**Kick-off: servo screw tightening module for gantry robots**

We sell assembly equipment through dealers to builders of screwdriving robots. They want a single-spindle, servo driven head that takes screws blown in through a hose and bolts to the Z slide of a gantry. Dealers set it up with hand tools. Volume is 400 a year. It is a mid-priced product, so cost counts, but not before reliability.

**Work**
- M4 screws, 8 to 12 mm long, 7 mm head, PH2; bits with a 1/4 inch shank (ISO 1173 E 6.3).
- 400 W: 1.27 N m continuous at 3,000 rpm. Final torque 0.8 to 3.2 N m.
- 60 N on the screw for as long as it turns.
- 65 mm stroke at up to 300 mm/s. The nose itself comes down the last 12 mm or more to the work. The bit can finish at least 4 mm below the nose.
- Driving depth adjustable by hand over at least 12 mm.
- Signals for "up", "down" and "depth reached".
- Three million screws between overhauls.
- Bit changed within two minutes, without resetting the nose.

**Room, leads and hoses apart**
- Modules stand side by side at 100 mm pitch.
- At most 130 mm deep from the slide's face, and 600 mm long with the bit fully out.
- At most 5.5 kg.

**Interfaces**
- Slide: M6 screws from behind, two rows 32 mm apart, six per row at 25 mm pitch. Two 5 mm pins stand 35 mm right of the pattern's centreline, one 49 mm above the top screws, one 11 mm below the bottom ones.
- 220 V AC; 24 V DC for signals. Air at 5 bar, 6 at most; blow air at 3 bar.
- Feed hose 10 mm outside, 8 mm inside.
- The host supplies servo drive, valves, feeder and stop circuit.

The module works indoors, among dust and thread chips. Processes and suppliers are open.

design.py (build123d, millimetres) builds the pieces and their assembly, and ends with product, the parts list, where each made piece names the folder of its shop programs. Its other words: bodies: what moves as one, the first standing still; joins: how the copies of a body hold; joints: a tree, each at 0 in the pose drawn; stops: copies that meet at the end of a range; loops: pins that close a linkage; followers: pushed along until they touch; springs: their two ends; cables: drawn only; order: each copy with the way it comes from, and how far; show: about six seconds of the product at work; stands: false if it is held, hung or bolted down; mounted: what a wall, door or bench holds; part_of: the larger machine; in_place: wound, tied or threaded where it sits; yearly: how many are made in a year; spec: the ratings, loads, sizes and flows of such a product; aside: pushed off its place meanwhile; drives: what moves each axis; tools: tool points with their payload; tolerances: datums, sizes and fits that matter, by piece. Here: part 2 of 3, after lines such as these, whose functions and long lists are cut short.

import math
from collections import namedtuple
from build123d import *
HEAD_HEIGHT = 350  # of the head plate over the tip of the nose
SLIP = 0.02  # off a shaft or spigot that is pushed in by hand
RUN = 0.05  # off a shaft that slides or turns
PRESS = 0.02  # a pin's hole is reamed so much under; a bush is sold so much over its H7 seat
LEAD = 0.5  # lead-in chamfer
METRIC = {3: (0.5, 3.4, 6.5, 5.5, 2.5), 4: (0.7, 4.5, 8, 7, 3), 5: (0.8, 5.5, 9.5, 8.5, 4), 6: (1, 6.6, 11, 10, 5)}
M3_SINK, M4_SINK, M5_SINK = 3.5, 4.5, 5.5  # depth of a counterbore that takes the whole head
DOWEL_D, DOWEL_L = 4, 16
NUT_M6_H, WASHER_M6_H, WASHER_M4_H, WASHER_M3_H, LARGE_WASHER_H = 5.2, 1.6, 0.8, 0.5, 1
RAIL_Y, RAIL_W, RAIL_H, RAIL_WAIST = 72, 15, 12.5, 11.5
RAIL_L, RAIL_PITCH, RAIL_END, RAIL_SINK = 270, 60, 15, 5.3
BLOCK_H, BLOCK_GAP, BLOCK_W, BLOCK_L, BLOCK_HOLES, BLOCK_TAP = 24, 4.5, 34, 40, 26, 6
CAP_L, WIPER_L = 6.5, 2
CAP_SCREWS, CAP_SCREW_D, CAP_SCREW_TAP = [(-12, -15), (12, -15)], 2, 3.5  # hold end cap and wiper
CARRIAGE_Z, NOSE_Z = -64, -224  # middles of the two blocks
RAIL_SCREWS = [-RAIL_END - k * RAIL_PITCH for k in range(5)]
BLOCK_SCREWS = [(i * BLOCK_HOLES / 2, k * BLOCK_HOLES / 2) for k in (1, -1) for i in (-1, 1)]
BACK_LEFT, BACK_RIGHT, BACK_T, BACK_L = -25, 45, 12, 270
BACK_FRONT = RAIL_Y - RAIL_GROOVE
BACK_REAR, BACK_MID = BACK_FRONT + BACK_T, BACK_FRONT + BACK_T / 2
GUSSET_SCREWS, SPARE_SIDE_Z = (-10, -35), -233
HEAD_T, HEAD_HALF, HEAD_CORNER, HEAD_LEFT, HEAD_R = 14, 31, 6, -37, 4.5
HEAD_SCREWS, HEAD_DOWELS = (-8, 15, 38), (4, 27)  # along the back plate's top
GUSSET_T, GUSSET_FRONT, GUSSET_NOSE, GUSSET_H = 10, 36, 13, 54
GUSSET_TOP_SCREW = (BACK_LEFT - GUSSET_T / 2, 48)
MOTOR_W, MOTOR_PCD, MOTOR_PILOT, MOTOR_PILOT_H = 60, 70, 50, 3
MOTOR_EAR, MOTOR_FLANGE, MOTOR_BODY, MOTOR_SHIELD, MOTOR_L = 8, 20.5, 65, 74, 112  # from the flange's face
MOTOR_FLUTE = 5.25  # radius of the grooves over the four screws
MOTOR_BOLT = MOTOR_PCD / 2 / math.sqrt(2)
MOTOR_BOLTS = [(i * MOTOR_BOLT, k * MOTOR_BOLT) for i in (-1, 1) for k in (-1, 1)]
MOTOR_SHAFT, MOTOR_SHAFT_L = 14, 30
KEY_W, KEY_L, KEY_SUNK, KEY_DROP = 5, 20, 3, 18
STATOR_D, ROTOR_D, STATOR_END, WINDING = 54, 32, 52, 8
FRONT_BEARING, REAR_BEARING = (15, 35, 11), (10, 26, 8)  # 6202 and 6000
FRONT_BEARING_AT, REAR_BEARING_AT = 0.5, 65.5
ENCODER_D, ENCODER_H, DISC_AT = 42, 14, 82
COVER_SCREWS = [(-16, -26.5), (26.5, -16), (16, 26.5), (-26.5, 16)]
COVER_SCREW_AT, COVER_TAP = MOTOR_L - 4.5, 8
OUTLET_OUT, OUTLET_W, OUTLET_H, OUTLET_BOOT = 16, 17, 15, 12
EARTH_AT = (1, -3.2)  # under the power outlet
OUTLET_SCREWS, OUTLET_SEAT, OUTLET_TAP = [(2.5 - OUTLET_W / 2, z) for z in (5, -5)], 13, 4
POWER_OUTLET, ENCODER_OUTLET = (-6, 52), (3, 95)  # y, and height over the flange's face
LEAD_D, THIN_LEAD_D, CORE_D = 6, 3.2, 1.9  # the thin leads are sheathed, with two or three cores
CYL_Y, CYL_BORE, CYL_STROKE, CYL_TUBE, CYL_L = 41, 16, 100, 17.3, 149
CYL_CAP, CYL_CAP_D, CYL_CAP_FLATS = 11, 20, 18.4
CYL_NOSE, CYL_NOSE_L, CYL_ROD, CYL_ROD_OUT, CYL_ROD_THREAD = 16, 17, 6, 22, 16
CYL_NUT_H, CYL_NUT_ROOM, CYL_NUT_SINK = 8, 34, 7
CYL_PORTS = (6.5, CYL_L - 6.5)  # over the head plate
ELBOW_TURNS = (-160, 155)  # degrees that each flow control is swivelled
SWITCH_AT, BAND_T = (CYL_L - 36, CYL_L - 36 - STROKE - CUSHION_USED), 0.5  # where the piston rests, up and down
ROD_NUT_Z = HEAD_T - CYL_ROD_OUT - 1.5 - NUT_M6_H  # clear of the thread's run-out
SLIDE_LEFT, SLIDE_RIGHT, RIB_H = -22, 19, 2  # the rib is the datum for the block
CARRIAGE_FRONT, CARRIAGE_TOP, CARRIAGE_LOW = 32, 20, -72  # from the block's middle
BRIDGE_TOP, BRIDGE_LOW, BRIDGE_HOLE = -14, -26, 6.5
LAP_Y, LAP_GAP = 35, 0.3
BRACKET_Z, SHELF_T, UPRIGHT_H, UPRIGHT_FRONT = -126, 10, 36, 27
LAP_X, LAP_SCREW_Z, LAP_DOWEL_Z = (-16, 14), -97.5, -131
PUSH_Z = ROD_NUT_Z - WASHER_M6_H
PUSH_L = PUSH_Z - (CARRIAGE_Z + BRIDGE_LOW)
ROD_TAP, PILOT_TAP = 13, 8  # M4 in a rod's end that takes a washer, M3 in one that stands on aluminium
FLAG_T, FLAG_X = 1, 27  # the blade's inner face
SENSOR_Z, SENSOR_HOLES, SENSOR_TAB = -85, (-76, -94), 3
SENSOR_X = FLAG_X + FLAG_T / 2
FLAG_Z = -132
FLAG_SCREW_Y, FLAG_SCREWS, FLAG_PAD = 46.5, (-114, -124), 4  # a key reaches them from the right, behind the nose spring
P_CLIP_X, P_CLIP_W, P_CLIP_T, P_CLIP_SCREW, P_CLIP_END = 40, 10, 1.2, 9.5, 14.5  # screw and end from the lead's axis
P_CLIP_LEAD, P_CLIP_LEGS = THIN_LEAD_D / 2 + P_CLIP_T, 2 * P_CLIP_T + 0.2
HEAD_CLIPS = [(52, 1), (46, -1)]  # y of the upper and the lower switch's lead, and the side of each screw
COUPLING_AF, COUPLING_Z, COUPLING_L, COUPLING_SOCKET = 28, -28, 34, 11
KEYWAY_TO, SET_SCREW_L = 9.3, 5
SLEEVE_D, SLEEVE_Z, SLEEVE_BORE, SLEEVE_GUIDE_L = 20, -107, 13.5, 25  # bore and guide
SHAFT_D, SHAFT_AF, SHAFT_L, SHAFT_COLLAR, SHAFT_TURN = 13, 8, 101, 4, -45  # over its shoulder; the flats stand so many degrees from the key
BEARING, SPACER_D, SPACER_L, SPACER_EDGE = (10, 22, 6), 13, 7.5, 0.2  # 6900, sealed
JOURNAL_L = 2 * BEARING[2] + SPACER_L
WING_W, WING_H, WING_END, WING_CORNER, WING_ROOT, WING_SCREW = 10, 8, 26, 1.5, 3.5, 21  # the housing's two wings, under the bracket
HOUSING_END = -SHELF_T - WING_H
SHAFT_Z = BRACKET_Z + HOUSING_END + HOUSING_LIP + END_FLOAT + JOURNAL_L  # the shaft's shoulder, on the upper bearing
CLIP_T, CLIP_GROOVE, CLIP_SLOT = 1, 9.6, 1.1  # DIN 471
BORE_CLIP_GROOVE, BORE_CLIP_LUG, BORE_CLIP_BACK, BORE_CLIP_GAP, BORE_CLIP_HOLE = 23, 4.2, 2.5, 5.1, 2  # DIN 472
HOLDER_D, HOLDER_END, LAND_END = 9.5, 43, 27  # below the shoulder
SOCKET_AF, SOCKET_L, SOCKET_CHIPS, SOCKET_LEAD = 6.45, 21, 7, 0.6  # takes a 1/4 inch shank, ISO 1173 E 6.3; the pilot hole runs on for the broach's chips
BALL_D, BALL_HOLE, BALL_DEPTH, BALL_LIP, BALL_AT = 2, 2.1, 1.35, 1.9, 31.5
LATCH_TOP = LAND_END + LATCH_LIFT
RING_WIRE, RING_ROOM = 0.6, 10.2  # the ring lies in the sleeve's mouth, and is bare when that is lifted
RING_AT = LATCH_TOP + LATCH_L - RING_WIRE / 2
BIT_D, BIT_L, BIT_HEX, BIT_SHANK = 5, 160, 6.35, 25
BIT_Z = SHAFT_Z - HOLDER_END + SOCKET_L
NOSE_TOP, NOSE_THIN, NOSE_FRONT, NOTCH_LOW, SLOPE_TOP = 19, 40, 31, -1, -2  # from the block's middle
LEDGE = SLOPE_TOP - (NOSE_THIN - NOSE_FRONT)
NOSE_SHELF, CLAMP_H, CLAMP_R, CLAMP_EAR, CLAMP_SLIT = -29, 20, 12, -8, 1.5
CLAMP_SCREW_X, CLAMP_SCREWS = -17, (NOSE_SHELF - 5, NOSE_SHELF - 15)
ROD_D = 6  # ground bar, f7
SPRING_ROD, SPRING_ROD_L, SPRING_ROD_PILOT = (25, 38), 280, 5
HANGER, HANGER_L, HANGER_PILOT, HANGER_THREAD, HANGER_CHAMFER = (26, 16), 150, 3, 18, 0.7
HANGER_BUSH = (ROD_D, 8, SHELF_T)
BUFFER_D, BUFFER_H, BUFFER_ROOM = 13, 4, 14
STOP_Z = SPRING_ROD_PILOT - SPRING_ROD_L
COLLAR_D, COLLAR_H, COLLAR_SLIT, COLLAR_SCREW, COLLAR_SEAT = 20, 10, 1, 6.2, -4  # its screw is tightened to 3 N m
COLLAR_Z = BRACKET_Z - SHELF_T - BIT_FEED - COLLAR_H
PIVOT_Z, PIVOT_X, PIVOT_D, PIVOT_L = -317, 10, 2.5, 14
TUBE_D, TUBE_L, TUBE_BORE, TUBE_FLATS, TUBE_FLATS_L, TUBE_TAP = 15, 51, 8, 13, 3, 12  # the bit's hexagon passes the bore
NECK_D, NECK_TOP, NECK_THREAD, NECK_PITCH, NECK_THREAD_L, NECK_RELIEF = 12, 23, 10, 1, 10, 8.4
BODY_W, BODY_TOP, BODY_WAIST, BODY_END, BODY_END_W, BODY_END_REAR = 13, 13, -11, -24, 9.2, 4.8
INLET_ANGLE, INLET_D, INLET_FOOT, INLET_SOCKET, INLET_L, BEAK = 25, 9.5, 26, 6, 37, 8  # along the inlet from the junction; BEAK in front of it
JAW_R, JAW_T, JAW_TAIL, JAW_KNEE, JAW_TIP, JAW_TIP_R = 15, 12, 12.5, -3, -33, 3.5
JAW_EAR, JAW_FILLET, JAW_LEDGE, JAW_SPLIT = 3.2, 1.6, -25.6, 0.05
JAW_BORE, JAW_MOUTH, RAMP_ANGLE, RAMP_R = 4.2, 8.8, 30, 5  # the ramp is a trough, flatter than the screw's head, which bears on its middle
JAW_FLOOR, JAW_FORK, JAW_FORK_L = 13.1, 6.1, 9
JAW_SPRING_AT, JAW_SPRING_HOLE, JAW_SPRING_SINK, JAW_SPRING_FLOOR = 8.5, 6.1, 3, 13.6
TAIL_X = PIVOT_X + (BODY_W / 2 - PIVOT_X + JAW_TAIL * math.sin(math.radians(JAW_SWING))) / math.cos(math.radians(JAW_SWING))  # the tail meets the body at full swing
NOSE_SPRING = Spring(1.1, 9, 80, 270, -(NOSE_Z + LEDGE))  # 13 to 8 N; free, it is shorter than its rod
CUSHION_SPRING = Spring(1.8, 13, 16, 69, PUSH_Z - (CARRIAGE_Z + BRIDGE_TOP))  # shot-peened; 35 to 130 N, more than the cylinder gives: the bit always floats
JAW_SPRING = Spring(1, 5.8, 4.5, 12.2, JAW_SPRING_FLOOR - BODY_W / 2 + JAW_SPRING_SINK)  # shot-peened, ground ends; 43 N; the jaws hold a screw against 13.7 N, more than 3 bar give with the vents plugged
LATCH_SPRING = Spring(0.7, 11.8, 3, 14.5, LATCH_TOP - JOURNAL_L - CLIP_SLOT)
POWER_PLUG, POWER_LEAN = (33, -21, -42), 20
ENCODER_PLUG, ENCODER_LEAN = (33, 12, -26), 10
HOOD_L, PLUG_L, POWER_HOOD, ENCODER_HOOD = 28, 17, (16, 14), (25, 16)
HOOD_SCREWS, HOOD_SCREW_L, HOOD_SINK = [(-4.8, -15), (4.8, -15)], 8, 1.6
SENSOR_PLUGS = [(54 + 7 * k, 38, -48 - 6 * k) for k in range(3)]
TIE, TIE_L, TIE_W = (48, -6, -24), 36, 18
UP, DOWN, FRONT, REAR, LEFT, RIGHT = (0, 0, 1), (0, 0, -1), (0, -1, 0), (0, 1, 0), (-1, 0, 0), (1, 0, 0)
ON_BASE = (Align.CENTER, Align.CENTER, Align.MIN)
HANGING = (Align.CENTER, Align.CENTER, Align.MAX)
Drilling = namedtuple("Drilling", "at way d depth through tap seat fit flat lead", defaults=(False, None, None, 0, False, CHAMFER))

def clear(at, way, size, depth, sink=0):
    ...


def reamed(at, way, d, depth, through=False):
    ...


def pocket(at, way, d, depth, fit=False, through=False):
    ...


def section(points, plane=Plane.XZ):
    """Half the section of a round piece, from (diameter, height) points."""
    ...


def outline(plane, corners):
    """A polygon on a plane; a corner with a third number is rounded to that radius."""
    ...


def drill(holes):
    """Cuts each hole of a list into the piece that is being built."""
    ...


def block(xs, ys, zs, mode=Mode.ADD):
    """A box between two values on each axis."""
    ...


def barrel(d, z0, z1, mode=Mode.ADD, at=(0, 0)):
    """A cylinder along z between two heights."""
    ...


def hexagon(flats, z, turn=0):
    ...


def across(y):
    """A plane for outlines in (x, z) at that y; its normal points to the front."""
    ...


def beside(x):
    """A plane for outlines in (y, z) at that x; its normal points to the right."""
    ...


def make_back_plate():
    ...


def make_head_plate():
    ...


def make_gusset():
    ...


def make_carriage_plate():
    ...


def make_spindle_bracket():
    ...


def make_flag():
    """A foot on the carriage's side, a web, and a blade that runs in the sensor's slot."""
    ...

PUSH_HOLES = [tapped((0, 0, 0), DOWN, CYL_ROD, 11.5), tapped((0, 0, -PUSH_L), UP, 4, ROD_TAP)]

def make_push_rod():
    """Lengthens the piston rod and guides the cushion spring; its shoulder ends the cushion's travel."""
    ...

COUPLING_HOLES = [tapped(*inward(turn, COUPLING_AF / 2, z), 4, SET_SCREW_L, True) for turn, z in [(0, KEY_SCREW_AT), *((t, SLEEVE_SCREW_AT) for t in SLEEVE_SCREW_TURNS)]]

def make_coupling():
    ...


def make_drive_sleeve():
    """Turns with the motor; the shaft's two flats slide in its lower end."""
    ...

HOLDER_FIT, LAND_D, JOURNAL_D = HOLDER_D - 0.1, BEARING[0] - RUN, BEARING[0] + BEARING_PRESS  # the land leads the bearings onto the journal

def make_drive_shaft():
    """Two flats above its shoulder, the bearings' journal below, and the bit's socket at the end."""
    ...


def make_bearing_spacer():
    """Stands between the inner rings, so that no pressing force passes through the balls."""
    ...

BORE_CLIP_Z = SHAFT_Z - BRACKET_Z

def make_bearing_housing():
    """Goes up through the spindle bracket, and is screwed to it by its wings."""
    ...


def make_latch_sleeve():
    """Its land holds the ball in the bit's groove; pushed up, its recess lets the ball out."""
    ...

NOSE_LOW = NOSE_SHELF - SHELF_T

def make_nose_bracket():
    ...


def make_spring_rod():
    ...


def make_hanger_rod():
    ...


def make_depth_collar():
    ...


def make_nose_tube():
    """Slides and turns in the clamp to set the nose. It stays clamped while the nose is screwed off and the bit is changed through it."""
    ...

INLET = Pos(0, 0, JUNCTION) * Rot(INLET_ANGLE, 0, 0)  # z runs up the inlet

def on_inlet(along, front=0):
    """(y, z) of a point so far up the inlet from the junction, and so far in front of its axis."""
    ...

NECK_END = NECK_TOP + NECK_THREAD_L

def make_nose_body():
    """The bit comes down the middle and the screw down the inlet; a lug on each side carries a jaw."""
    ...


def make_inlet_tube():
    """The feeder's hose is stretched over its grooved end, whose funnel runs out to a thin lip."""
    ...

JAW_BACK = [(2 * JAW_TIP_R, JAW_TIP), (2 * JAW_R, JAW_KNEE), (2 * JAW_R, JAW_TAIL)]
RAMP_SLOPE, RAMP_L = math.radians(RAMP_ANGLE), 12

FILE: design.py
# The middle of the trough's round upper end; z runs up the ramp.
RAMP = Pos(JAW_MOUTH / 2 - RAMP_R * math.cos(RAMP_SLOPE), 0, JAW_LEDGE + RAMP_R * math.sin(RAMP_SLOPE)) * Rot(0, RAMP_ANGLE, 0)
JAW_PIVOT = reamed((PIVOT_X, -JAW_T / 2, 0), REAR, PIVOT_D - PRESS, JAW_T, True)
JAW_POCKET = pocket((TAIL_X, 0, JAW_SPRING_AT), RIGHT, JAW_SPRING_HOLE, JAW_SPRING_FLOOR - TAIL_X)


def jaw_side():
    """A jaw from the front: it shuts on the body's taper, and its tail stands clear of the body."""
    taper, cheek = (BODY_W - BODY_END_W) / 2 / (BODY_WAIST - BODY_END), PIVOT_X - JAW_EAR
    with BuildSketch(across(0)) as sketch:
        add(outline(Plane.XY, [(JAW_SPLIT, JAW_TIP), (JAW_R + 1, JAW_TIP), (JAW_R + 1, JAW_TAIL), (TAIL_X, JAW_TAIL), (TAIL_X, 0), (cheek, 0),
                               (cheek, BODY_WAIST + (cheek - BODY_W / 2) / taper), (BODY_END_W / 2 - (BODY_END - JAW_LEDGE) * taper, JAW_LEDGE, JAW_FILLET), (JAW_SPLIT, JAW_LEDGE)]))
        with Locations((PIVOT_X, 0)):
            Circle(JAW_EAR)
        fillet(sketch.vertices().sort_by_distance((TAIL_X, JAW_EAR, 0))[0], JAW_FILLET)
    return sketch.sketch


def make_jaw():
    with BuildPart() as jaw:
        revolve(section([*JAW_BACK, (JAW_BORE, JAW_TAIL), (JAW_BORE, JAW_TIP)], Plane.YZ), Axis.Z)
        extrude(jaw_side(), JAW_T / 2, both=True, mode=Mode.INTERSECT)
        with BuildSketch(Plane(RAMP * Rot(90, 0, 0))):  # the ramp that catches the screw's head
            with BuildLine():
                Polyline((0, RAMP_R), (0, -RAMP_L), (-RAMP_R, -RAMP_L), (-RAMP_R, 0))
                RadiusArc((-RAMP_R, 0), (0, RAMP_R), RAMP_R)
            make_face()
        revolve(axis=Axis.Z.located(RAMP), mode=Mode.SUBTRACT)
        with BuildSketch(beside(JAW_FLOOR)):  # the fork that takes the body's lug
            RectangleRounded(JAW_FORK, JAW_FORK_L, JAW_FILLET)
        extrude(amount=-JAW_FLOOR, mode=Mode.SUBTRACT)
        drill([JAW_PIVOT, JAW_POCKET])
    return jaw.part


def make_spring(spring):
    """The room that a coil takes as fitted."""
    with BuildPart() as coil:
        barrel(spring.outer, 0, spring.fitted)
        barrel(spring.outer - 2 * spring.wire, 0, spring.fitted, Mode.SUBTRACT)
    return coil.part


def make_nose_spring():
    return make_spring(NOSE_SPRING)


def make_cushion_spring():
    return make_spring(CUSHION_SPRING)


def make_jaw_spring():
    return make_spring(JAW_SPRING)


def make_latch_spring():
    return make_spring(LATCH_SPRING)


# ================================================================ bought: servo motor, about its flange's face
def motor_frame(z):
    """The motor's square section, with a flute at each corner."""
    with BuildSketch(Plane.XY.offset(z)) as sketch:
        Rectangle(MOTOR_W, MOTOR_W)
        with PolarLocations(0, 4):
            with Locations((MOTOR_BOLT + MOTOR_FLUTE, MOTOR_BOLT + MOTOR_FLUTE)):
                RectangleRounded(4 * MOTOR_FLUTE, 4 * MOTOR_FLUTE, MOTOR_FLUTE, mode=Mode.SUBTRACT)
        fillet([v for v in sketch.vertices() if max(abs(v.X), abs(v.Y)) > MOTOR_W / 2 - 0.1], 1)
    return sketch.sketch


def make_motor_flange():
    with BuildPart() as flange:
        with BuildSketch():
            RectangleRounded(MOTOR_W, MOTOR_W, MOTOR_FLUTE)
        extrude(amount=MOTOR_EAR)
        extrude(motor_frame(MOTOR_EAR), MOTOR_FLANGE - MOTOR_EAR)
        barrel(MOTOR_PILOT - SLIP, -MOTOR_PILOT_H, 0)
        barrel(STATOR_D - 2, MOTOR_FLANGE - WINDING - 0.5, MOTOR_FLANGE, Mode.SUBTRACT)
        barrel(FRONT_BEARING[1], FRONT_BEARING_AT, MOTOR_FLANGE, Mode.SUBTRACT)
        barrel(FRONT_BEARING[1] - 8, -MOTOR_PILOT_H, MOTOR_FLANGE, Mode.SUBTRACT)
        drill([clear((x, y, 0), UP, 5, MOTOR_EAR) for x, y in MOTOR_BOLTS])
    return flange.part


def make_motor_seal():
    with BuildPart() as seal:
        outer, lip = FRONT_BEARING[1] - 8, FRONT_BEARING[0] + RUN
        revolve(section([(lip, -2), (lip + 3, -MOTOR_PILOT_H), (outer, -MOTOR_PILOT_H), (outer, 0), (outer - 2, 0), (outer - 2, -2), (lip + 3, -2), (lip, -0.5)]), Axis.Z)
    return seal.part


HOUSING_TAPS, ENCODER_TAPS = ([pocket((MOTOR_W / 2, outlet[0] + y, outlet[1] + z), LEFT, 2, OUTLET_TAP) for y, z in places]
                              for outlet, places in ((POWER_OUTLET, [*OUTLET_SCREWS, EARTH_AT]), (ENCODER_OUTLET, OUTLET_SCREWS)))
COVER_TAPS = [pocket((x, y, MOTOR_SHIELD), DOWN, 3, COVER_TAP) for x, y in COVER_SCREWS]


def make_motor_housing():
    with BuildPart() as housing:
        extrude(motor_frame(MOTOR_FLANGE), MOTOR_BODY - MOTOR_FLANGE)
        barrel(STATOR_D, MOTOR_FLANGE, MOTOR_BODY, Mode.SUBTRACT)
        drill([Drilling((MOTOR_W / 2, POWER_OUTLET[0] + 1, POWER_OUTLET[1] + 3), LEFT, 5.5, 6, True), *HOUSING_TAPS])
    return housing.part


def make_motor_stator():
    with BuildPart() as stator:  # twelve wound teeth
        barrel(STATOR_D, MOTOR_FLANGE, STATOR_END)
        with Locations((0, 0, (MOTOR_FLANGE + STATOR_END) / 2)), PolarLocations(ROTOR_D / 2, 12):
            Box(12, 1.5, STATOR_END - MOTOR_FLANGE, mode=Mode.SUBTRACT)
        barrel(STATOR_D - 6, MOTOR_FLANGE - WINDING, MOTOR_FLANGE)
        barrel(STATOR_D - 6, STATOR_END, STATOR_END + WINDING)
        barrel(ROTOR_D + 1, 0, MOTOR_BODY, Mode.SUBTRACT)
    return stator.part


def make_motor_shield():
    with BuildPart() as shield_plate:
        extrude(motor_frame(MOTOR_BODY), MOTOR_SHIELD - MOTOR_BODY)
        barrel(REAR_BEARING[1], MOTOR_BODY, REAR_BEARING_AT + REAR_BEARING[2], Mode.SUBTRACT)
        barrel(REAR_BEARING[1] - 4, MOTOR_BODY, MOTOR_SHIELD, Mode.SUBTRACT)
        drill(COVER_TAPS)
    return shield_plate.part


def make_motor_cover():
    with BuildPart() as cover:
        extrude(motor_frame(MOTOR_SHIELD), MOTOR_L - MOTOR_SHIELD)
        chamfer(cover.edges().group_by(Axis.Z)[-1], 0.8)
        barrel(ENCODER_D + 8, MOTOR_SHIELD, MOTOR_L - 2.5, Mode.SUBTRACT)
        for x, y in COVER_SCREWS:
            barrel(7.4, COVER_SCREW_AT, MOTOR_L, Mode.SUBTRACT, (x, y))
            barrel(3.4, MOTOR_SHIELD, MOTOR_L, Mode.SUBTRACT, (x, y))
        drill([Drilling((MOTOR_W / 2, *ENCODER_OUTLET), LEFT, 4, 7, True), *ENCODER_TAPS])
    return cover.part


def make_motor_rotor():
    front, rear = FRONT_BEARING_AT + FRONT_BEARING[2], REAR_BEARING_AT + REAR_BEARING[2]
    shaft = MOTOR_SHAFT - SLIP
    with BuildPart() as rotor:
        revolve(section([(0, -MOTOR_SHAFT_L), (shaft - 2 * LEAD, -MOTOR_SHAFT_L), (shaft, LEAD - MOTOR_SHAFT_L), (shaft, -MOTOR_PILOT_H), (FRONT_BEARING[0], -MOTOR_PILOT_H), (FRONT_BEARING[0], front),
                         (18, front), (18, MOTOR_FLANGE), (ROTOR_D, MOTOR_FLANGE), (ROTOR_D, STATOR_END), (13, STATOR_END), (13, REAR_BEARING_AT), (REAR_BEARING[0], REAR_BEARING_AT),
                         (REAR_BEARING[0], rear + 1), (8, rear + 1), (8, DISC_AT + 1), (0, DISC_AT + 1)]), Axis.Z)
        extrude(key_outline(MOTOR_SHAFT / 2 - KEY_SUNK, -KEY_DROP), KEY_W, mode=Mode.SUBTRACT)
    return rotor.part


def key_outline(x, z):
    with BuildSketch(beside(x)) as sketch:
        with Locations((0, z)):
            SlotOverall(KEY_L, KEY_W, rotation=90)
    return sketch.sketch


def make_key():
    with BuildPart() as key:
        extrude(key_outline(0, 0), KEY_W)
    return key.part


def make_encoder_base():
    with BuildPart() as base:
        barrel(ENCODER_D, 0, ENCODER_H)
        barrel(ENCODER_D - 6, 3, ENCODER_H, Mode.SUBTRACT)
        barrel(16, 0, ENCODER_H, Mode.SUBTRACT)
        block((11, ENCODER_D / 2 - 2), (-3, 3), (3, 6))  # the lamp under the disc
    return base.part


def make_encoder_disc():
    with BuildPart() as disc:  # hub, code disc and centre bolt
        barrel(13, -6, 2)
        barrel(ENCODER_D - 9, 0, 1)
        barrel(5.5, 2, 5)
        barrel(8, -6, 1, Mode.SUBTRACT)
    return disc.part


def make_encoder_board():
    with BuildPart() as board:  # read head below; line drivers and a socket above
        barrel(ENCODER_D, 0, 1.6)
        barrel(9, 0, 1.6, Mode.SUBTRACT)
        block((11, 16), (-3, 3), (-3, 0))
        block((-16, -10), (-6, 6), (1.6, 3.4))
        block((-6, 6), (9, 14), (1.6, 3.2))
        block((-5, 5), (-14, -9), (1.6, 3.2))
        block((10, 15), (-4, 10), (1.6, 9))
    return board.part


def make_outlet():
    """Where a lead leaves the motor: a cap with two screws and a boot that points down; x stands off the motor."""
    with BuildPart() as outlet:
        block((0, OUTLET_OUT), (-OUTLET_W / 2, OUTLET_W / 2), (-OUTLET_H / 2, OUTLET_H / 2))
        fillet(outlet.edges().group_by(Axis.X)[-1], 2)
        with Locations((OUTLET_OUT / 2, 0, -OUTLET_H / 2)):
            Cylinder(7, OUTLET_BOOT - 4, align=HANGING)
            with Locations((0, 0, 4 - OUTLET_BOOT)):
                Cone(LEAD_D / 2 + 1.5, 7, 4, align=HANGING)
        drill([Drilling((OUTLET_OUT, y, z), LEFT, 2.2, OUTLET_OUT, True, seat=(6.2, OUTLET_OUT - OUTLET_SEAT)) for y, z in OUTLET_SCREWS])
        barrel(LEAD_D + 0.2, -OUTLET_H / 2 - OUTLET_BOOT, 5.5, Mode.SUBTRACT, (OUTLET_OUT / 2, 0))
        block((0, OUTLET_OUT / 2), (-2.2, 4), (-5.8, 5.8), Mode.SUBTRACT)
    return outlet.part


def make_pan_screw(length):
    """M2, with a cross recess."""
    with BuildPart() as screw:
        barrel(4, 0, 1.6)
        fillet(screw.edges().sort_by(Axis.Z)[-1], 0.8)
        for turn in (0, 90):
            with Locations(Location((0, 0, 1.6), (0, 0, turn))):
                Box(2.2, 0.5, 1.6, mode=Mode.SUBTRACT)
        barrel(CAP_SCREW_D, -length, 0)
    return screw.part


def make_cable_tie():
    """A flat loop; drawn tight, it follows the leads"""
    with BuildPart() as tie:
        with BuildSketch():
            SlotOverall(TIE_L + 2, TIE_W + 2, rotation=90)
            SlotOverall(TIE_L, TIE_W, rotation=90, mode=Mode.SUBTRACT)
        extrude(amount=1.25, both=True)
        block((-2.5, 2.5), (-TIE_L / 2 - 4, -TIE_L / 2 - 0.5), (-2.3, 2.3))
    return tie.part


def hood_holes(depth):
    return [pocket((x, -depth / 2, z), REAR, 2, HOOD_SINK + HOOD_SCREW_L + 1)._replace(seat=(4.2, HOOD_SINK)) for x, z in HOOD_SCREWS]


def make_hood(width, depth):
    """The strain relief of a plug; the lead enters at the origin."""
    with BuildPart() as hood:
        extrude(outline(across(0), [(-5.5, 0), (-5.5, -6), (-width / 2, -14), (-width / 2, -HOOD_L), (width / 2, -HOOD_L), (width / 2, -14), (5.5, -6), (5.5, 0)]), depth / 2, both=True)
        chamfer(hood.edges().group_by(Axis.Y)[0] + hood.edges().group_by(Axis.Y)[-1], 0.8)
        barrel(LEAD_D + 0.2, -HOOD_L, 0, Mode.SUBTRACT)
        drill(hood_holes(depth))
    return hood.part


def make_plug(columns, rows, pitch=4.2):
    """A keyed nylon plug with a latch; its pins stand in a grid."""
    width, depth = columns * pitch + 3, rows * pitch + 2
    with BuildPart() as plug:
        block((-width / 2, width / 2), (-depth / 2, depth / 2), (-PLUG_L, 0))
        chamfer(plug.edges().filter_by(Axis.Z), 0.6)
        with Locations((0, 0, -PLUG_L)), GridLocations(pitch, pitch, columns, rows):
            Box(pitch - 0.8, pitch - 0.8, 10, align=ON_BASE, mode=Mode.SUBTRACT)
        block((-1.7, 1.7), (-depth / 2 - 1.6, -depth / 2), (3 - PLUG_L, -3))
    return plug.part


# ================================================================ bought: guide, about the rail's seat
def rail_section(z, play=0):
    wide, waist, top = RAIL_W / 2 + play, RAIL_WAIST / 2 + play, -RAIL_H - play
    side = [(wide, 0), (wide, -3.5 - play), (waist, -5.2 - play), (waist, -7.4 + play), (wide, -9.2 + play), (wide, -10.8 - play), (wide - 1.7, top)]
    return outline(Plane.XY.offset(z), side + [(-x, y) for x, y in side[::-1]])


def make_rail():
    with BuildPart() as rail:
        extrude(rail_section(0), RAIL_L, DOWN)
        drill([Drilling((0, -RAIL_H, z), REAR, METRIC[4][1], RAIL_H, True, seat=(7.5, RAIL_SINK)) for z in RAIL_SCREWS])
    return rail.part


def make_block_part(length, inset):
    """The steel block, a plastic end cap or a wiper: a saddle over the rail."""
    with BuildPart() as part:
        block((inset - BLOCK_W / 2, BLOCK_W / 2 - inset), (inset - BLOCK_H, -BLOCK_GAP), (-length / 2, length / 2))
        chamfer(part.edges().filter_by(Axis.Z).group_by(Axis.Y)[0], 0.5 + inset)
        extrude(rail_section(0, RUN), length, both=True, mode=Mode.SUBTRACT)
        if inset:
            drill([Drilling((x, y, length / 2), DOWN, CAP_SCREW_D + 0.1, length, True) for x, y in CAP_SCREWS])
    return part.part


def make_guide_block():
    with BuildPart() as guide:
        add(make_block_part(BLOCK_L, 0))
        for side in (-1, 1):  # reliefs between the ground lands
            block((side * 3, side * 8), (-BLOCK_H, 0.4 - BLOCK_H), (-BLOCK_L, BLOCK_L), Mode.SUBTRACT)
        drill([pocket((x, -BLOCK_H, z), REAR, 4, BLOCK_TAP) for x, z in BLOCK_SCREWS])
        drill([pocket((x, y, end * BLOCK_L / 2), (0, 0, -end), CAP_SCREW_D, CAP_SCREW_TAP + 1) for x, y in CAP_SCREWS for end in (1, -1)])
    return guide.part


# ================================================================ bought: cylinder, about the shoulder of its nose
def make_cylinder_body():
    with BuildPart() as body:
        for z in (0, CYL_L - CYL_CAP):
            barrel(CYL_CAP_D, z, z + CYL_CAP)
        chamfer(body.edges().filter_by(GeomType.CIRCLE), 0.8)
        Box(CYL_CAP_FLATS, CYL_CAP_FLATS, 2 * CYL_L, mode=Mode.INTERSECT)
        barrel(CYL_TUBE, CYL_CAP, CYL_L - CYL_CAP)
        barrel(CYL_NOSE, -CYL_NOSE_L, 0)
        chamfer(body.edges().group_by(Axis.Z)[0], 0.9)
        barrel(CYL_BORE, CYL_CAP, CYL_L - CYL_CAP, Mode.SUBTRACT)
        barrel(CYL_ROD + RUN, -CYL_NOSE_L, CYL_CAP, Mode.SUBTRACT)
        for z, room in zip(CYL_PORTS, (CYL_CAP, CYL_L - CYL_CAP)):  # each port opens into its end of the bore
            drill([pocket((0, CYL_CAP_FLATS / 2, z), FRONT, 5, 4.5)])
            barrel(2, z, room, Mode.SUBTRACT, (0, 5))
    return body.part


def make_piston_rod():
    with BuildPart() as rod:
        barrel(CYL_BORE - RUN, CYL_CAP + CYL_STROKE, CYL_L - CYL_CAP)
        barrel(CYL_ROD, -CYL_ROD_OUT - CYL_ROD_THREAD, CYL_CAP + CYL_STROKE)
        chamfer(rod.edges().group_by(Axis.Z)[0], 0.6)
        for side in (-1, 1):  # spanner flats
            block((side * 2.5, side * CYL_ROD), (-CYL_ROD, CYL_ROD), (0.5 - CYL_ROD_OUT, -CYL_NOSE_L - 0.5), Mode.SUBTRACT)
    return rod.part


def make_flow_stud():
    """The hollow bolt of a meter-out flow control, with its needle and lock nut."""
    with BuildPart() as stud:
        extrude(hexagon(8, 0), 3)
        barrel(5, -3.5, 0)
        barrel(6, 3, 13)
        extrude(hexagon(8, 13), 3)
        extrude(hexagon(6, 16), 2)
        barrel(3, 18, 21)
        barrel(6, 21, 25)
        barrel(2.5, -3.5, 9.5, Mode.SUBTRACT)
        drill([Drilling((0, 0, 8), RIGHT, 2.5, 3, True)])
    return stud.part


def make_flow_elbow():
    """The swivelling body of a flow control, with a push-in socket for 4 mm tube."""
    with BuildPart() as elbow:
        barrel(10, 3, 13)
        with Locations(Location((0, 0, 8), (0, 90, 0))):
            Cylinder(3.5, 8, align=ON_BASE)
        revolve(section([(0, 7), (9, 7), (10.5, 9), (10.5, 19), (7, 19), (7, 20.5), (9.5, 20.5), (9.5, 22), (0, 22)], Plane((0, 0, 8), x_dir=REAR, z_dir=DOWN)), Axis((0, 0, 8), RIGHT))
        barrel(6, 3, 13, Mode.SUBTRACT)
        drill([Drilling((22, 0, 8), LEFT, 2.5, 22, True, seat=(4.1, 13))])
    return elbow.part


def make_switch_band():
    with BuildPart() as band:
        barrel(CYL_TUBE + 2 * BAND_T, -4, 4)
        block((-1 - BAND_T, 1 + BAND_T), (0, CYL_TUBE / 2 + 5), (-4, 4))
        block((-1, 1), (0, CYL_TUBE), (-4, 4), Mode.SUBTRACT)
        barrel(CYL_TUBE, -4, 4, Mode.SUBTRACT)
        with Locations(Location((1 + BAND_T, CYL_TUBE / 2 + 3, 0), (0, 90, 0))):  # its screw, across the ears
            add(make_pan_screw(4))
    return band.part


def make_p_clip():
    """The lead runs along y; the screw stands toward +x."""
    with BuildPart() as clip:
        with BuildSketch(across(0)):
            Rectangle(P_CLIP_END, P_CLIP_LEGS, align=Align.MIN)
            with Locations((0, P_CLIP_T)):
                Rectangle(P_CLIP_END, P_CLIP_LEGS - 2 * P_CLIP_T, align=Align.MIN, mode=Mode.SUBTRACT)
            with Locations((0, P_CLIP_LEAD)):
                Circle(P_CLIP_LEAD)
                Circle(THIN_LEAD_D / 2, mode=Mode.SUBTRACT)
        extrude(amount=P_CLIP_W / 2, both=True)
        fillet(clip.edges().filter_by(Axis.Z).group_by(Axis.X)[-1], 4)
        barrel(4.4, 0, P_CLIP_LEGS, Mode.SUBTRACT, (P_CLIP_SCREW, 0))
    return clip.part


def make_reed_switch():
    with BuildPart() as switch:
        block((CYL_TUBE / 2 + 2, CYL_TUBE / 2 + 9), (-4, 4), (-13, 9))
        chamfer(switch.edges().group_by(Axis.X)[-1], 1)
        block((0, CYL_TUBE / 2 + 2), (-4, 4), (-4, 4))  # the saddle that hooks on the band
        barrel(CYL_TUBE + 2 * BAND_T, -4, 4, Mode.SUBTRACT)
        barrel(THIN_LEAD_D + 0.2, -13, -9, Mode.SUBTRACT, (CYL_TUBE / 2 + 5.5, 0))
    return switch.part


def make_depth_sensor():
    """A slot photo sensor that stands on the back plate."""
    with BuildPart() as sensor:
        block((-6.5, 6.5), (-SENSOR_TAB, 0), (SENSOR_HOLES[1] - SENSOR_Z - 4, SENSOR_HOLES[0] - SENSOR_Z + 4))
        block((-6.5, 6.5), (-16, 0), (-3.5, 3.5))
        block((-2.5, 2.5), (-16, -6), (-3.5, 3.5), Mode.SUBTRACT)
        drill([clear((0, -SENSOR_TAB, z - SENSOR_Z), REAR, 3, SENSOR_TAB) for z in SENSOR_HOLES])
    return sensor.part


# ================================================================ bought: bit and standard parts
def make_bit():
    """A PH2 power bit with a 1/4 inch shank, ISO 1173 E 6.3; its shank ends on z = 0."""
    groove = BIT_Z - (SHAFT_Z - BALL_AT)
    with BuildPart() as bit:
        extrude(hexagon(BIT_HEX, 0, 30), -BIT_L)
        revolve(section([(0, 0), (6.2, 0), (7.6, -0.4), (7.6, 2.2 - groove), (5, 0.9 - groove), (5, -0.9 - groove), (7.6, -2.2 - groove), (7.6, 3 - BIT_SHANK), (BIT_D, -BIT_SHANK),
                         (BIT_D, 3.2 - BIT_L), (1.8, -BIT_L), (0, -BIT_L)]), Axis.Z, mode=Mode.INTERSECT)
        for turn in range(45, 360, 90):  # the flutes between the four wings
            with Locations(Rot(0, 0, turn) * Pos(0.7, 0, -BIT_L) * Rot(0, 11, 0) * Rot(0, 0, -45) * Pos(0, 0, -1)):
                Box(5, 5, 12, align=Align.MIN, mode=Mode.SUBTRACT)
    return bit.part


def make_cap_screw(d, length):
    pitch, _, _, head, key = METRIC[d]
    with BuildPart() as screw:
        revolve(section([(0, -length), (d - 1.3 * pitch, -length), (d, 0.65 * pitch - length), (d, 0), (head, 0), (head, 0.9 * d), (head - 0.2 * d, d), (0, d)]), Axis.Z)
        extrude(hexagon(key, d), -0.55 * d, mode=Mode.SUBTRACT)
    return screw.part


def make_set_screw(d, length):
    with BuildPart() as screw:
        barrel(d, -length, 0)
        chamfer(screw.edges().group_by(Axis.Z)[0], 0.12 * d)
        extrude(hexagon(d / 2, 0), -d / 2, mode=Mode.SUBTRACT)
    return screw.part


def make_nut(d, flats, height, insert=0):
    edge = flats * 0.06
    with BuildPart() as nut:
        extrude(hexagon(flats, 0), height)
        revolve(section([(0, 0), (flats - 0.2, 0), (1.2 * flats, 1.3 * edge), (1.2 * flats, height - 1.3 * edge), (flats - 0.2, height), (0, height)]), Axis.Z, mode=Mode.INTERSECT)
        if insert:
            with Locations((0, 0, height)):
                Cone(0.47 * flats, 0.4 * flats, insert, align=ON_BASE)
        barrel(d, 0, height + insert, Mode.SUBTRACT)
    return nut.part


def make_ring(bore, outside, height, edge=0):
    """A washer, bush, buffer or dowel pin."""
    with BuildPart() as ring:
        barrel(outside, 0, height)
        if edge:
            chamfer(ring.edges().filter_by(GeomType.CIRCLE), edge)
        if bore:
            barrel(bore, 0, height, Mode.SUBTRACT)
    return ring.part


def make_bearing_ring(size, outer):
    """The outer ring with its seals, or the inner ring, of a ball bearing."""
    bore, outside, width = size
    split = bore + 0.32 * (outside - bore)
    with BuildPart() as ring:
        add(make_ring(split + 0.1, outside, width, 0.3) if outer else make_ring(bore, split, width))
        if not outer:
            chamfer(ring.edges().filter_by(GeomType.CIRCLE).group_by(SortBy.RADIUS)[0], 0.3)
    return ring.part


def make_circlip():
    inner, lug, wide, gap = CLIP_GROOVE / 2, 3.3, 3, 2.4
    with BuildPart() as clip:
        with BuildSketch():
            with Locations((0, 0.35)):
                Circle(inner + 1.45)
            Rectangle(gap + 2 * wide, inner + lug, align=(Align.CENTER, Align.MAX))
            Circle(inner + lug, mode=Mode.INTERSECT)
            Circle(inner, mode=Mode.SUBTRACT)
            Rectangle(gap, 2 * (inner + lug), align=(Align.CENTER, Align.MAX), mode=Mode.SUBTRACT)
            with Locations((-(gap + wide) / 2, -6), ((gap + wide) / 2, -6)):
                Circle(0.75, mode=Mode.SUBTRACT)
        extrude(amount=CLIP_T)
    return clip.part


def make_bore_circlip():
    outer = BORE_CLIP_GROOVE / 2
    reach, eye = outer - BORE_CLIP_LUG + BORE_CLIP_HOLE, BORE_CLIP_GAP / 2 + BORE_CLIP_HOLE  # a plier hole from the middle of the ring, and of the gap
    with BuildPart() as clip:
        with BuildSketch():
            Circle(outer)
            with Locations((0, -0.2 * BORE_CLIP_BACK)):
                Circle(outer - 0.8 * BORE_CLIP_BACK, mode=Mode.SUBTRACT)
            eyes = [(side * eye, -math.sqrt(reach**2 - eye**2)) for side in (-1, 1)]
            with Locations(*eyes):
                Circle(0.95 * BORE_CLIP_HOLE)
                Circle(BORE_CLIP_HOLE / 2, mode=Mode.SUBTRACT)
            Rectangle(BORE_CLIP_GAP, 2 * outer, align=(Align.CENTER, Align.MAX), mode=Mode.SUBTRACT)
        extrude(amount=CLIP_T)
    return clip.part


def make_snap_ring():
    with BuildPart() as ring:
        Torus(HOLDER_FIT / 2, RING_WIRE / 2, major_angle=335)
    return ring.part


def make_ball():
    with BuildPart() as ball:
        Sphere(BALL_D / 2)
    return ball.part


# ================================================================ assembly
def spot(x, y, z):
    """A point of the product, from its height over the head plate's underside."""
    return [x, y, HEAD_HEIGHT + z]


def at(x, y, z, way=UP):
    """Places a piece there, with its z along way."""
    return Plane(spot(x, y, z), x_dir=RIGHT if way[0] == 0 else REAR, z_dir=way).location


MOTOR, CYLINDER, NOSE = at(0, 0, HEAD_T), at(0, CYL_Y, HEAD_T), at(0, 0, PIVOT_Z)
SPUN = Rot(0, 0, 90)  # the key and the set screws face the rear
SHAFT = at(0, 0, SHAFT_Z) * SPUN * Rot(0, 0, SHAFT_TURN)
BALL_WAY = Plane(SHAFT).x_dir
BLOCKS = [at(0, RAIL_Y, z) for z in (CARRIAGE_Z, NOSE_Z)]
OUTLETS = [MOTOR * Pos(MOTOR_W / 2, y, z) for y, z in (POWER_OUTLET, ENCODER_OUTLET)]
PORTS = [at(0, CYL_Y + CYL_CAP_FLATS / 2, HEAD_T + z, REAR) * Rot(0, 0, turn) for z, turn in zip(CYL_PORTS, ELBOW_TURNS)]
SWITCHES = [CYLINDER * Pos(0, 0, z) for z in SWITCH_AT]
HOODS = [at(*POWER_PLUG) * Rot(0, POWER_LEAN, 0), at(*ENCODER_PLUG) * Rot(0, ENCODER_LEAN, 0)]
P_CLIPS = [*(at(P_CLIP_X, y, HEAD_T) * Rot(0, 0, side * 90) for y, side in HEAD_CLIPS), at(P_CLIP_X, BACK_FRONT, SENSOR_Z, FRONT) * Rot(0, 0, 90)]
SIDES = [NOSE, NOSE * Rot(0, 0, 180)]
HANGER_Z = NOSE_Z + NOSE_SHELF - HANGER_PILOT
HANGER_NUT_Z = BRACKET_Z + BUFFER_H + WASHER_M6_H
JAW_SPRING_X = BODY_W / 2 - JAW_SPRING_SINK

if __name__ == "__main__":
    m3x8, m3x10, m4x8, m4x10, m4x12, m4x16, m5x16, m5x20, m5x30 = (make_cap_screw(*size) for size in [(3, 8), (3, 10), (4, 8), (4, 10), (4, 12), (4, 16), (5, 16), (5, 20), (5, 30)])
    nut_m5, nut_m6, washer_m6 = make_nut(5, 8, 4.7, 1.5), make_nut(6, 10, NUT_M6_H), make_ring(6.4, 12, WASHER_M6_H)
    washer_m3, washer_m4, hood_screw, p_clip = make_ring(3.2, 7, WASHER_M3_H), make_ring(4.3, 9, WASHER_M4_H), make_pan_screw(HOOD_SCREW_L), make_p_clip()
    dowel, buffer, set_screw = make_ring(0, DOWEL_D, DOWEL_L, 0.4), make_ring(ROD_D, BUFFER_D, BUFFER_H, 0.4), make_set_screw(4, SET_SCREW_L)
    guide_block, end_cap, wiper = make_guide_block(), make_block_part(CAP_L, 0.5), make_block_part(WIPER_L, 0.8)
    cap_screw = make_pan_screw(WIPER_L + CAP_L + CAP_SCREW_TAP)
    inner_ring, outer_ring = make_bearing_ring(BEARING, False), make_bearing_ring(BEARING, True)
    outlet, outlet_screw, cover_screw = make_outlet(), make_pan_screw(16), make_cap_screw(3, 40)
    flow_stud, flow_elbow, switch_band, reed_switch, sensor_plug = make_flow_stud(), make_flow_elbow(), make_switch_band(), make_reed_switch(), make_plug(1, 3, 2.5)
    jaw, jaw_pin, jaw_spring = make_jaw(), make_ring(0, PIVOT_D, PIVOT_L, 0.25), make_jaw_spring()
    assembly = Compound(children=[
        at(0, 0, 0) * make_back_plate(),  # Back plate-1
        at(0, 0, 0) * make_head_plate(),  # Head plate-1
        at(BACK_LEFT, 0, 0) * make_gusset(),  # Gusset-1
        *[at(x, BACK_MID, -DOWEL_L / 2) * dowel for x in HEAD_DOWELS],  # Dowel
        *[at(x, BACK_MID, HEAD_T - M5_SINK) * m5x20 for x in HEAD_SCREWS],  # Screw M5x20
        at(*GUSSET_TOP_SCREW, HEAD_T - M5_SINK) * m5x20,  # Screw M5x20-4
        *[at(BACK_LEFT - GUSSET_T + M4_SINK, BACK_MID, z, LEFT) * m4x12 for z in GUSSET_SCREWS],  # Screw M4x12
        at(0, RAIL_Y, 0) * make_rail(),  # Rail-1
        *[at(0, RAIL_Y - RAIL_H + RAIL_SINK, z, FRONT) * m4x16 for z in RAIL_SCREWS],  # Screw M4x16
        *[place * guide_block for place in BLOCKS],  # Guide block
        *[place * Pos(0, 0, end * (BLOCK_L + CAP_L) / 2) * end_cap for place in BLOCKS for end in (1, -1)],  # Block end cap
        *[place * Pos(0, 0, end * (BLOCK_L + 2 * CAP_L + WIPER_L) / 2) * wiper for place in BLOCKS for end in (1, -1)],  # Block wiper
        *[place * Rot(0, turn, 0) * Pos(x, y, BLOCK_L / 2 + CAP_L + WIPER_L) * cap_screw for place in BLOCKS for turn in (0, 180) for x, y in CAP_SCREWS],  # End cap screw
        at(SENSOR_X, BACK_FRONT, SENSOR_Z) * make_depth_sensor(),  # Depth sensor-1
        *[at(SENSOR_X, BACK_FRONT - SENSOR_TAB, z, FRONT) * m3x10 for z in SENSOR_HOLES],  # Screw M3x10

        MOTOR * make_motor_flange(),  # Motor flange-1
        MOTOR * make_motor_housing(),  # Motor housing-1
        MOTOR * make_motor_shield(),  # Motor end shield-1
        MOTOR * make_motor_cover(),  # Encoder cover-1
        MOTOR * make_motor_stator(),  # Motor stator-1
        MOTOR * SPUN * make_motor_rotor(),  # Motor rotor-1
        MOTOR * make_motor_seal(),  # Motor shaft seal-1
        MOTOR * Pos(0, 0, FRONT_BEARING_AT) * make_bearing_ring(FRONT_BEARING, True),  # Motor front bearing outer ring-1
        MOTOR * Pos(0, 0, FRONT_BEARING_AT) * make_bearing_ring(FRONT_BEARING, False),  # Motor front bearing inner ring-1
        MOTOR * Pos(0, 0, REAR_BEARING_AT) * make_bearing_ring(REAR_BEARING, True),  # Motor rear bearing outer ring-1
        MOTOR * Pos(0, 0, REAR_BEARING_AT) * make_bearing_ring(REAR_BEARING, False),  # Motor rear bearing inner ring-1

        MOTOR * Pos(0, 0, MOTOR_SHIELD) * make_encoder_base(),  # Encoder base-1
        MOTOR * Pos(0, 0, DISC_AT) * make_encoder_disc(),  # Encoder disc-1
        MOTOR * Pos(0, 0, MOTOR_SHIELD + ENCODER_H) * make_encoder_board(),  # Encoder board-1
        *[MOTOR * Pos(x, y, COVER_SCREW_AT) * cover_screw for x, y in COVER_SCREWS],  # Cover screw
        OUTLETS[0] * Location((0, *EARTH_AT), (0, 90, 0)) * make_pan_screw(3),  # Earth screw-1
        OUTLETS[0] * outlet,  # Power outlet-1
        OUTLETS[1] * outlet,  # Encoder outlet-1
        *[place * Location((OUTLET_SEAT, y, z), (0, 90, 0)) * outlet_screw for place in OUTLETS for y, z in OUTLET_SCREWS],  # Outlet screw
        HOODS[0] * make_hood(*POWER_HOOD),  # Power plug hood-1
        *[HOODS[0] * Location((x, HOOD_SINK - POWER_HOOD[1] / 2, z), (90, 0, 0)) * hood_screw for x, z in HOOD_SCREWS],  # Power hood screw
        HOODS[0] * Pos(0, 0, -HOOD_L) * make_plug(2, 2, 5.2),  # Power plug-1
        HOODS[1] * make_hood(*ENCODER_HOOD),  # Encoder plug hood-1
        *[HOODS[1] * Location((x, HOOD_SINK - ENCODER_HOOD[1] / 2, z), (90, 0, 0)) * hood_screw for x, z in HOOD_SCREWS],  # Encoder hood screw
        HOODS[1] * Pos(0, 0, -HOOD_L) * make_plug(5, 3),  # Encoder plug-1
        at(*TIE) * make_cable_tie(),  # Cable tie-1
        *[at(x, y, HEAD_T + MOTOR_EAR) * m5x30 for x, y in MOTOR_BOLTS],  # Screw M5x30
        *[at(x, y, 0, DOWN) * nut_m5 for x, y in MOTOR_BOLTS],  # Lock nut M5
        MOTOR * SPUN * Pos(MOTOR_SHAFT / 2 - KEY_SUNK, 0, -KEY_DROP) * make_key(),  # Key-1
        at(0, 0, COUPLING_Z) * SPUN * make_coupling(),  # Coupling-1
        *[at(0, 0, COUPLING_Z) * SPUN * Plane(hole.at, z_dir=-Vector(hole.way)).location * set_screw for hole in COUPLING_HOLES],  # Set screw with thread lock
        at(0, 0, SLEEVE_Z) * SPUN * make_drive_sleeve(),  # Drive sleeve-1

        CYLINDER * make_cylinder_body(),  # Cylinder body-1
        CYLINDER * make_piston_rod(),  # Piston rod-1
        at(0, CYL_Y, CYL_NUT_SINK, DOWN) * make_nut(CYL_NOSE, 24, CYL_NUT_H),  # Cylinder nut-1
        *[place * flow_stud for place in PORTS],  # Flow control stud
        *[place * flow_elbow for place in PORTS],  # Flow control elbow
        *[place * switch_band for place in SWITCHES],  # Switch band
        *[place * reed_switch for place in SWITCHES],  # Reed switch
        *[at(*place) * sensor_plug for place in SENSOR_PLUGS],  # Sensor plug
        *[place * p_clip for place in P_CLIPS],  # Lead clip
        *[place * Pos(P_CLIP_SCREW, 0, P_CLIP_LEGS) * washer_m4 for place in P_CLIPS],  # Washer M4
        *[place * Pos(P_CLIP_SCREW, 0, P_CLIP_LEGS + WASHER_M4_H) * m4x10 for place in P_CLIPS],  # Screw M4x10
        at(0, CYL_Y, ROD_NUT_Z) * nut_m6,  # Nut M6-1
        at(0, CYL_Y, PUSH_Z) * washer_m6,  # Washer M6-1
        at(0, CYL_Y, PUSH_Z) * make_push_rod(),  # Push rod-1
        at(0, CYL_Y, CARRIAGE_Z + BRIDGE_TOP) * make_cushion_spring(),  # Cushion spring-1
        at(0, CYL_Y, PUSH_Z - PUSH_L, DOWN) * washer_m4,  # Washer M4-4
        at(0, CYL_Y, PUSH_Z - PUSH_L - WASHER_M4_H, DOWN) * m4x12,  # Rod screw M4 with thread lock-1

        at(0, 0, CARRIAGE_Z) * make_carriage_plate(),  # Carriage plate-1
        *[at(x, CARRIAGE_FRONT + M4_SINK, CARRIAGE_Z + z, FRONT) * m4x16 for x, z in BLOCK_SCREWS],  # Screw M4x16
        at(0, 0, FLAG_Z) * make_flag(),  # Flag-1
        *[at(SLIDE_RIGHT + FLAG_T, FLAG_SCREW_Y, z, RIGHT) * washer_m3 for z in FLAG_SCREWS],  # Washer M3
        *[at(SLIDE_RIGHT + FLAG_T + WASHER_M3_H, FLAG_SCREW_Y, z, RIGHT) * m3x8 for z in FLAG_SCREWS],  # Flag screw
        at(0, 0, BRACKET_Z) * make_spindle_bracket(),  # Spindle bracket-1
        *[at(x, LAP_Y - DOWEL_L / 2, LAP_DOWEL_Z, REAR) * dowel for x in LAP_X],  # Dowel
        *[at(x, UPRIGHT_FRONT + M4_SINK, LAP_SCREW_Z, FRONT) * m4x12 for x in LAP_X],  # Screw M4x12
        at(*HANGER, BRACKET_Z - SHELF_T) * make_ring(ROD_D + RUN, HANGER_BUSH[1] + PRESS, HANGER_BUSH[2], 0.3),  # Hanger bush-1
        at(0, 0, BRACKET_Z) * make_bearing_housing(),  # Bearing housing-1
        *[at(0, side * WING_SCREW, BRACKET_Z + HOUSING_END, DOWN) * m5x16 for side in (-1, 1)],  # Screw M5x16
        at(0, 0, BRACKET_Z + BORE_CLIP_Z) * make_bore_circlip(),  # Bore circlip-1
        *[SHAFT * Pos(0, 0, -drop) * outer_ring for drop in (BEARING[2], JOURNAL_L)],  # Spindle bearing outer ring
        *[SHAFT * Pos(0, 0, -drop) * inner_ring for drop in (BEARING[2], JOURNAL_L)],  # Spindle bearing inner ring
        SHAFT * Pos(0, 0, -BEARING[2] - SPACER_L) * make_bearing_spacer(),  # Bearing spacer-1
        SHAFT * make_drive_shaft(),  # Drive shaft-1
        SHAFT * Pos(0, 0, -JOURNAL_L - CLIP_SLOT) * make_circlip(),  # Circlip-1
        SHAFT * Pos(0, 0, -LATCH_TOP) * make_latch_spring(),  # Latch spring-1
        SHAFT * Pos((HOLDER_D - BALL_D) / 2, 0, -BALL_AT) * make_ball(),  # Latch ball-1
        SHAFT * Pos(0, 0, -LATCH_TOP) * make_latch_sleeve(),  # Latch sleeve-1
        SHAFT * Pos(0, 0, -RING_AT) * make_snap_ring(),  # Snap ring-1
        SHAFT * Pos(0, 0, SOCKET_L - HOLDER_END) * make_bit(),  # Bit-1

        at(0, 0, NOSE_Z) * make_nose_bracket(),  # Nose bracket-1
        *[at(x, NOSE_THIN + M4_SINK, NOSE_Z + z, FRONT) * m4x8 for x, z in BLOCK_SCREWS[:2]],  # Screw M4x8
        *[at(x, NOSE_FRONT + M4_SINK + 1, NOSE_Z + z, FRONT) * m4x16 for x, z in BLOCK_SCREWS[2:]],  # Screw M4x16
        *[at(CLAMP_SCREW_X, CLAMP_EAR, NOSE_Z + z, FRONT) * m4x16 for z in CLAMP_SCREWS],  # Screw M4x16
        at(*HANGER, HANGER_Z) * make_hanger_rod(),  # Hanger rod-1
        at(*HANGER, NOSE_Z + NOSE_LOW + M3_SINK, DOWN) * m3x10,  # Rod screw M3 with thread lock-1
        at(*HANGER, COLLAR_Z) * make_depth_collar(),  # Depth collar-1
        at(HANGER[0] + COLLAR_SCREW, HANGER[1] + COLLAR_SEAT, COLLAR_Z + COLLAR_H / 2, FRONT) * m4x10,  # Screw M4x10-4
        at(*HANGER, BRACKET_Z) * buffer,  # Buffer-1
        at(*HANGER, BRACKET_Z + BUFFER_H) * washer_m6,  # Washer M6-2
        *[at(*HANGER, HANGER_NUT_Z + k * NUT_M6_H) * nut_m6 for k in range(2)],  # Nut M6
        at(*SPRING_ROD, STOP_Z) * make_spring_rod(),  # Spring rod-1
        at(*SPRING_ROD, HEAD_T - M3_SINK) * m3x10,  # Rod screw M3 with thread lock-2
        at(*SPRING_ROD, NOSE_Z + LEDGE) * make_nose_spring(),  # Nose spring-1
        at(*SPRING_ROD, STOP_Z) * buffer,  # Buffer-2
        at(*SPRING_ROD, STOP_Z, DOWN) * make_ring(4.3, 12, LARGE_WASHER_H),  # Large washer-1
        at(*SPRING_ROD, STOP_Z - LARGE_WASHER_H, DOWN) * m4x12,  # Rod screw M4 with thread lock-2

        NOSE * Pos(0, 0, NECK_TOP) * make_nose_tube(),  # Nose tube-1
        NOSE * make_nose_body(),  # Nose body-1
        NOSE * INLET * Pos(0, 0, INLET_FOOT - INLET_SOCKET) * make_inlet_tube(),  # Inlet tube-1
        *[side * jaw for side in SIDES],  # Jaw
        *[side * Location((PIVOT_X, PIVOT_L / 2, 0), (90, 0, 0)) * jaw_pin for side in SIDES],  # Jaw pin
        *[side * Location((JAW_SPRING_X, 0, JAW_SPRING_AT), (0, 90, 0)) * jaw_spring for side in SIDES],  # Jaw spring
    ])


# ================================================================ product
def copies(name, *numbers):
    return [f"{name}-{n}" for n in numbers]


def made(name, material, finish, **more):
    return {name: {"folder": name.lower().replace(" ", "_"), "material": material, "finish": finish, **more}}


def bought(name, unit, material, finish, grams, **more):
    return {name: {"bought": unit, "material": material, "finish": finish, "grams": grams, **more}}


def thread(male, d, pitch, start, end):
    return {"male": male, "d": d, "pitch": pitch, "from": list(start), "to": list(end)}


def taps(holes, pitch):
    return [thread(False, hole.d, pitch, hole.at, Vector(hole.at) + Vector(hole.way) * hole.depth) for hole in holes]


def put(names, way, travel):
    """Steps of the order: each name, or list of names, comes from that way."""
    return [{"put": name if isinstance(name, list) else [name], "from": list(way), "travel": travel} for name in names]


def lead(d, finish, points, first, last):
    """A lead on the frame through points, which leaves along first and arrives along last."""
    ways = [Vector(first), *(Vector(c) - Vector(a) for a, c in zip(points, points[2:])), Vector(last)]
    return {"d": d, "finish": finish, "through": [["frame", spot(*p), list(way.normalized())] for p, way in zip(points, ways)]}


def coil(middle, wide, high, ys, start, turns):
    """Points round an oval, eight a turn, counter-clockwise from start degrees, drifting from one y to the other."""
    count = round(8 * turns)
    angles = [math.radians(start + 45 * k) for k in range(count + 1)]
    return [(middle[0] + wide * math.cos(a), ys[0] + (ys[1] - ys[0]) * k / count, middle[1] + high * math.sin(a)) for k, a in enumerate(angles)]


def entering(lean):
    return (-math.sin(math.radians(lean)), 0, -math.cos(math.radians(lean)))


def through_hood(start, lean):
    return [tuple(Vector(start) + Vector(entering(lean)) * along) for along in (0, HOOD_L / 2, HOOD_L)]


def through_clip(y, z, start=P_CLIP_X - P_CLIP_W):
    return [(x, y, z) for x in (start, P_CLIP_X - P_CLIP_W / 2, P_CLIP_X + P_CLIP_W / 2, P_CLIP_X + P_CLIP_W)]


SERVO = "AC servo motor, frame 60, 400 W, 220 V, 2.8 A, 1.27 N m, 3000 rpm, with 2500 line encoder, IP65"
GUIDE = "profile rail and two carriages 15, low, 270 long, 7.8 kN"
AIR_CYLINDER = "stainless pencil air cylinder, bore 16, stroke 100, flat rear cap, magnetic piston, 121 N at 6 bar"
FLOW_CONTROL = "meter-out flow control elbow M5, 4 mm push-in tube, 10 bar"
POWER_CONNECTOR, ENCODER_CONNECTOR = "nylon power plug, 4 poles, 9 A 300 V, with hood", "nylon signal plug, 15 poles, with hood"
ALUMINIUM, ANODISED, STAINLESS, CASE_STEEL = "aluminium 6061-T6", "anodised aluminium", "stainless steel 303", "case-hardening steel 16MnCr5"

MOTOR_CASE = ["Motor flange-1", "Motor housing-1", "Motor end shield-1", "Encoder cover-1", "Motor stator-1", "Motor shaft seal-1", "Motor front bearing outer ring-1",
              "Motor rear bearing outer ring-1", "Encoder base-1", "Encoder board-1", "Earth screw-1", "Power outlet-1", "Encoder outlet-1"]
MOTOR_ROTOR = ["Motor rotor-1", "Motor front bearing inner ring-1", "Motor rear bearing inner ring-1", "Encoder disc-1"]
UPPER_BLOCK, LOWER_BLOCK = ([f"Guide block-{k}", *copies("Block end cap", 2 * k - 1, 2 * k), *copies("Block wiper", 2 * k - 1, 2 * k),
                             *copies("End cap screw", *range(4 * k - 3, 4 * k + 1))] for k in (1, 2))
UPPER_BEARING, LOWER_BEARING = ([f"Spindle bearing {ring} ring-{k}" for ring in ("outer", "inner")] for k in (1, 2))
LEAD_X = MOTOR_W / 2 + OUTLET_OUT / 2
POWER_TOP, ENCODER_TOP = HEAD_T + POWER_OUTLET[1], HEAD_T + ENCODER_OUTLET[1]
POWER_WAY = [(LEAD_X, POWER_OUTLET[0], POWER_TOP - 2), (LEAD_X, POWER_OUTLET[0], POWER_TOP - 22), (41, -7, 10), (44, -8, -25), (45, -8, -58), (58, -9, -85), (77, -10, -68),
             *coil((68, -36), 20, 26, (-11, -20), 0, 1.25), (TIE[0], TIE[1] - (TIE_L - LEAD_D) / 2, TIE[2]), (38, -21, -33), *through_hood(POWER_PLUG, POWER_LEAN)]
SWITCH_X = CYL_TUBE / 2 + 5.5
INLET_MOUTH = on_inlet(INLET_FOOT - INLET_SOCKET + INLET_L - 1)

product = {
    "name": "Servo screw tightening module",
    "yearly": 400,
    "part_of": "screwdriving gantry robot",
    "stands": False,
    "mounted": ["Back plate-1"],
    "pieces": {
        **made("Back plate", ALUMINIUM, ANODISED),
        **made("Head plate", ALUMINIUM, ANODISED),
        **made("Gusset", ALUMINIUM, ANODISED),
        **made("Carriage plate", ALUMINIUM, ANODISED),
        **made("Spindle bracket", ALUMINIUM, ANODISED),
        **made("Nose bracket", ALUMINIUM, ANODISED),
        **made("Flag", "stainless steel 304", "stainless steel"),
        **made("Push rod", STAINLESS, "stainless steel", threads=[thread(False, CYL_ROD, 1, (0, 0, 0), (0, 0, -PUSH_HOLES[0].tap[1])), thread(False, 4, 0.7, (0, 0, -PUSH_L), (0, 0, ROD_TAP - PUSH_L))]),
        **made("Coupling", "steel C45", "chrome"),
        **made("Drive sleeve", "alloy steel 42CrMo4", "ground steel"),
        **made("Drive shaft", "alloy steel 42CrMo4", "steel"),
        **made("Bearing housing", ALUMINIUM, ANODISED),
        **made("Bearing spacer", STAINLESS, "stainless steel"),
        **made("Latch sleeve", "stainless steel 420", "stainless steel"),
        **made("Spring rod", STAINLESS, "stainless steel"),
        **made("Hanger rod", STAINLESS, "stainless steel"),
        **made("Depth collar", STAINLESS, "stainless steel"),
        **made("Nose tube", STAINLESS, "stainless steel", threads=[thread(False, NECK_THREAD, NECK_PITCH, (0, 0, 0), (0, 0, TUBE_TAP))]),
        **made("Nose body", CASE_STEEL, "grey steel", threads=[thread(True, NECK_THREAD, NECK_PITCH, (0, 0, NECK_END), (0, 0, NECK_TOP + 2 * NECK_PITCH))]),
        **made("Inlet tube", CASE_STEEL, "grey steel"),
        **made("Jaw", "alloy steel 42CrMo4", "polished steel"),
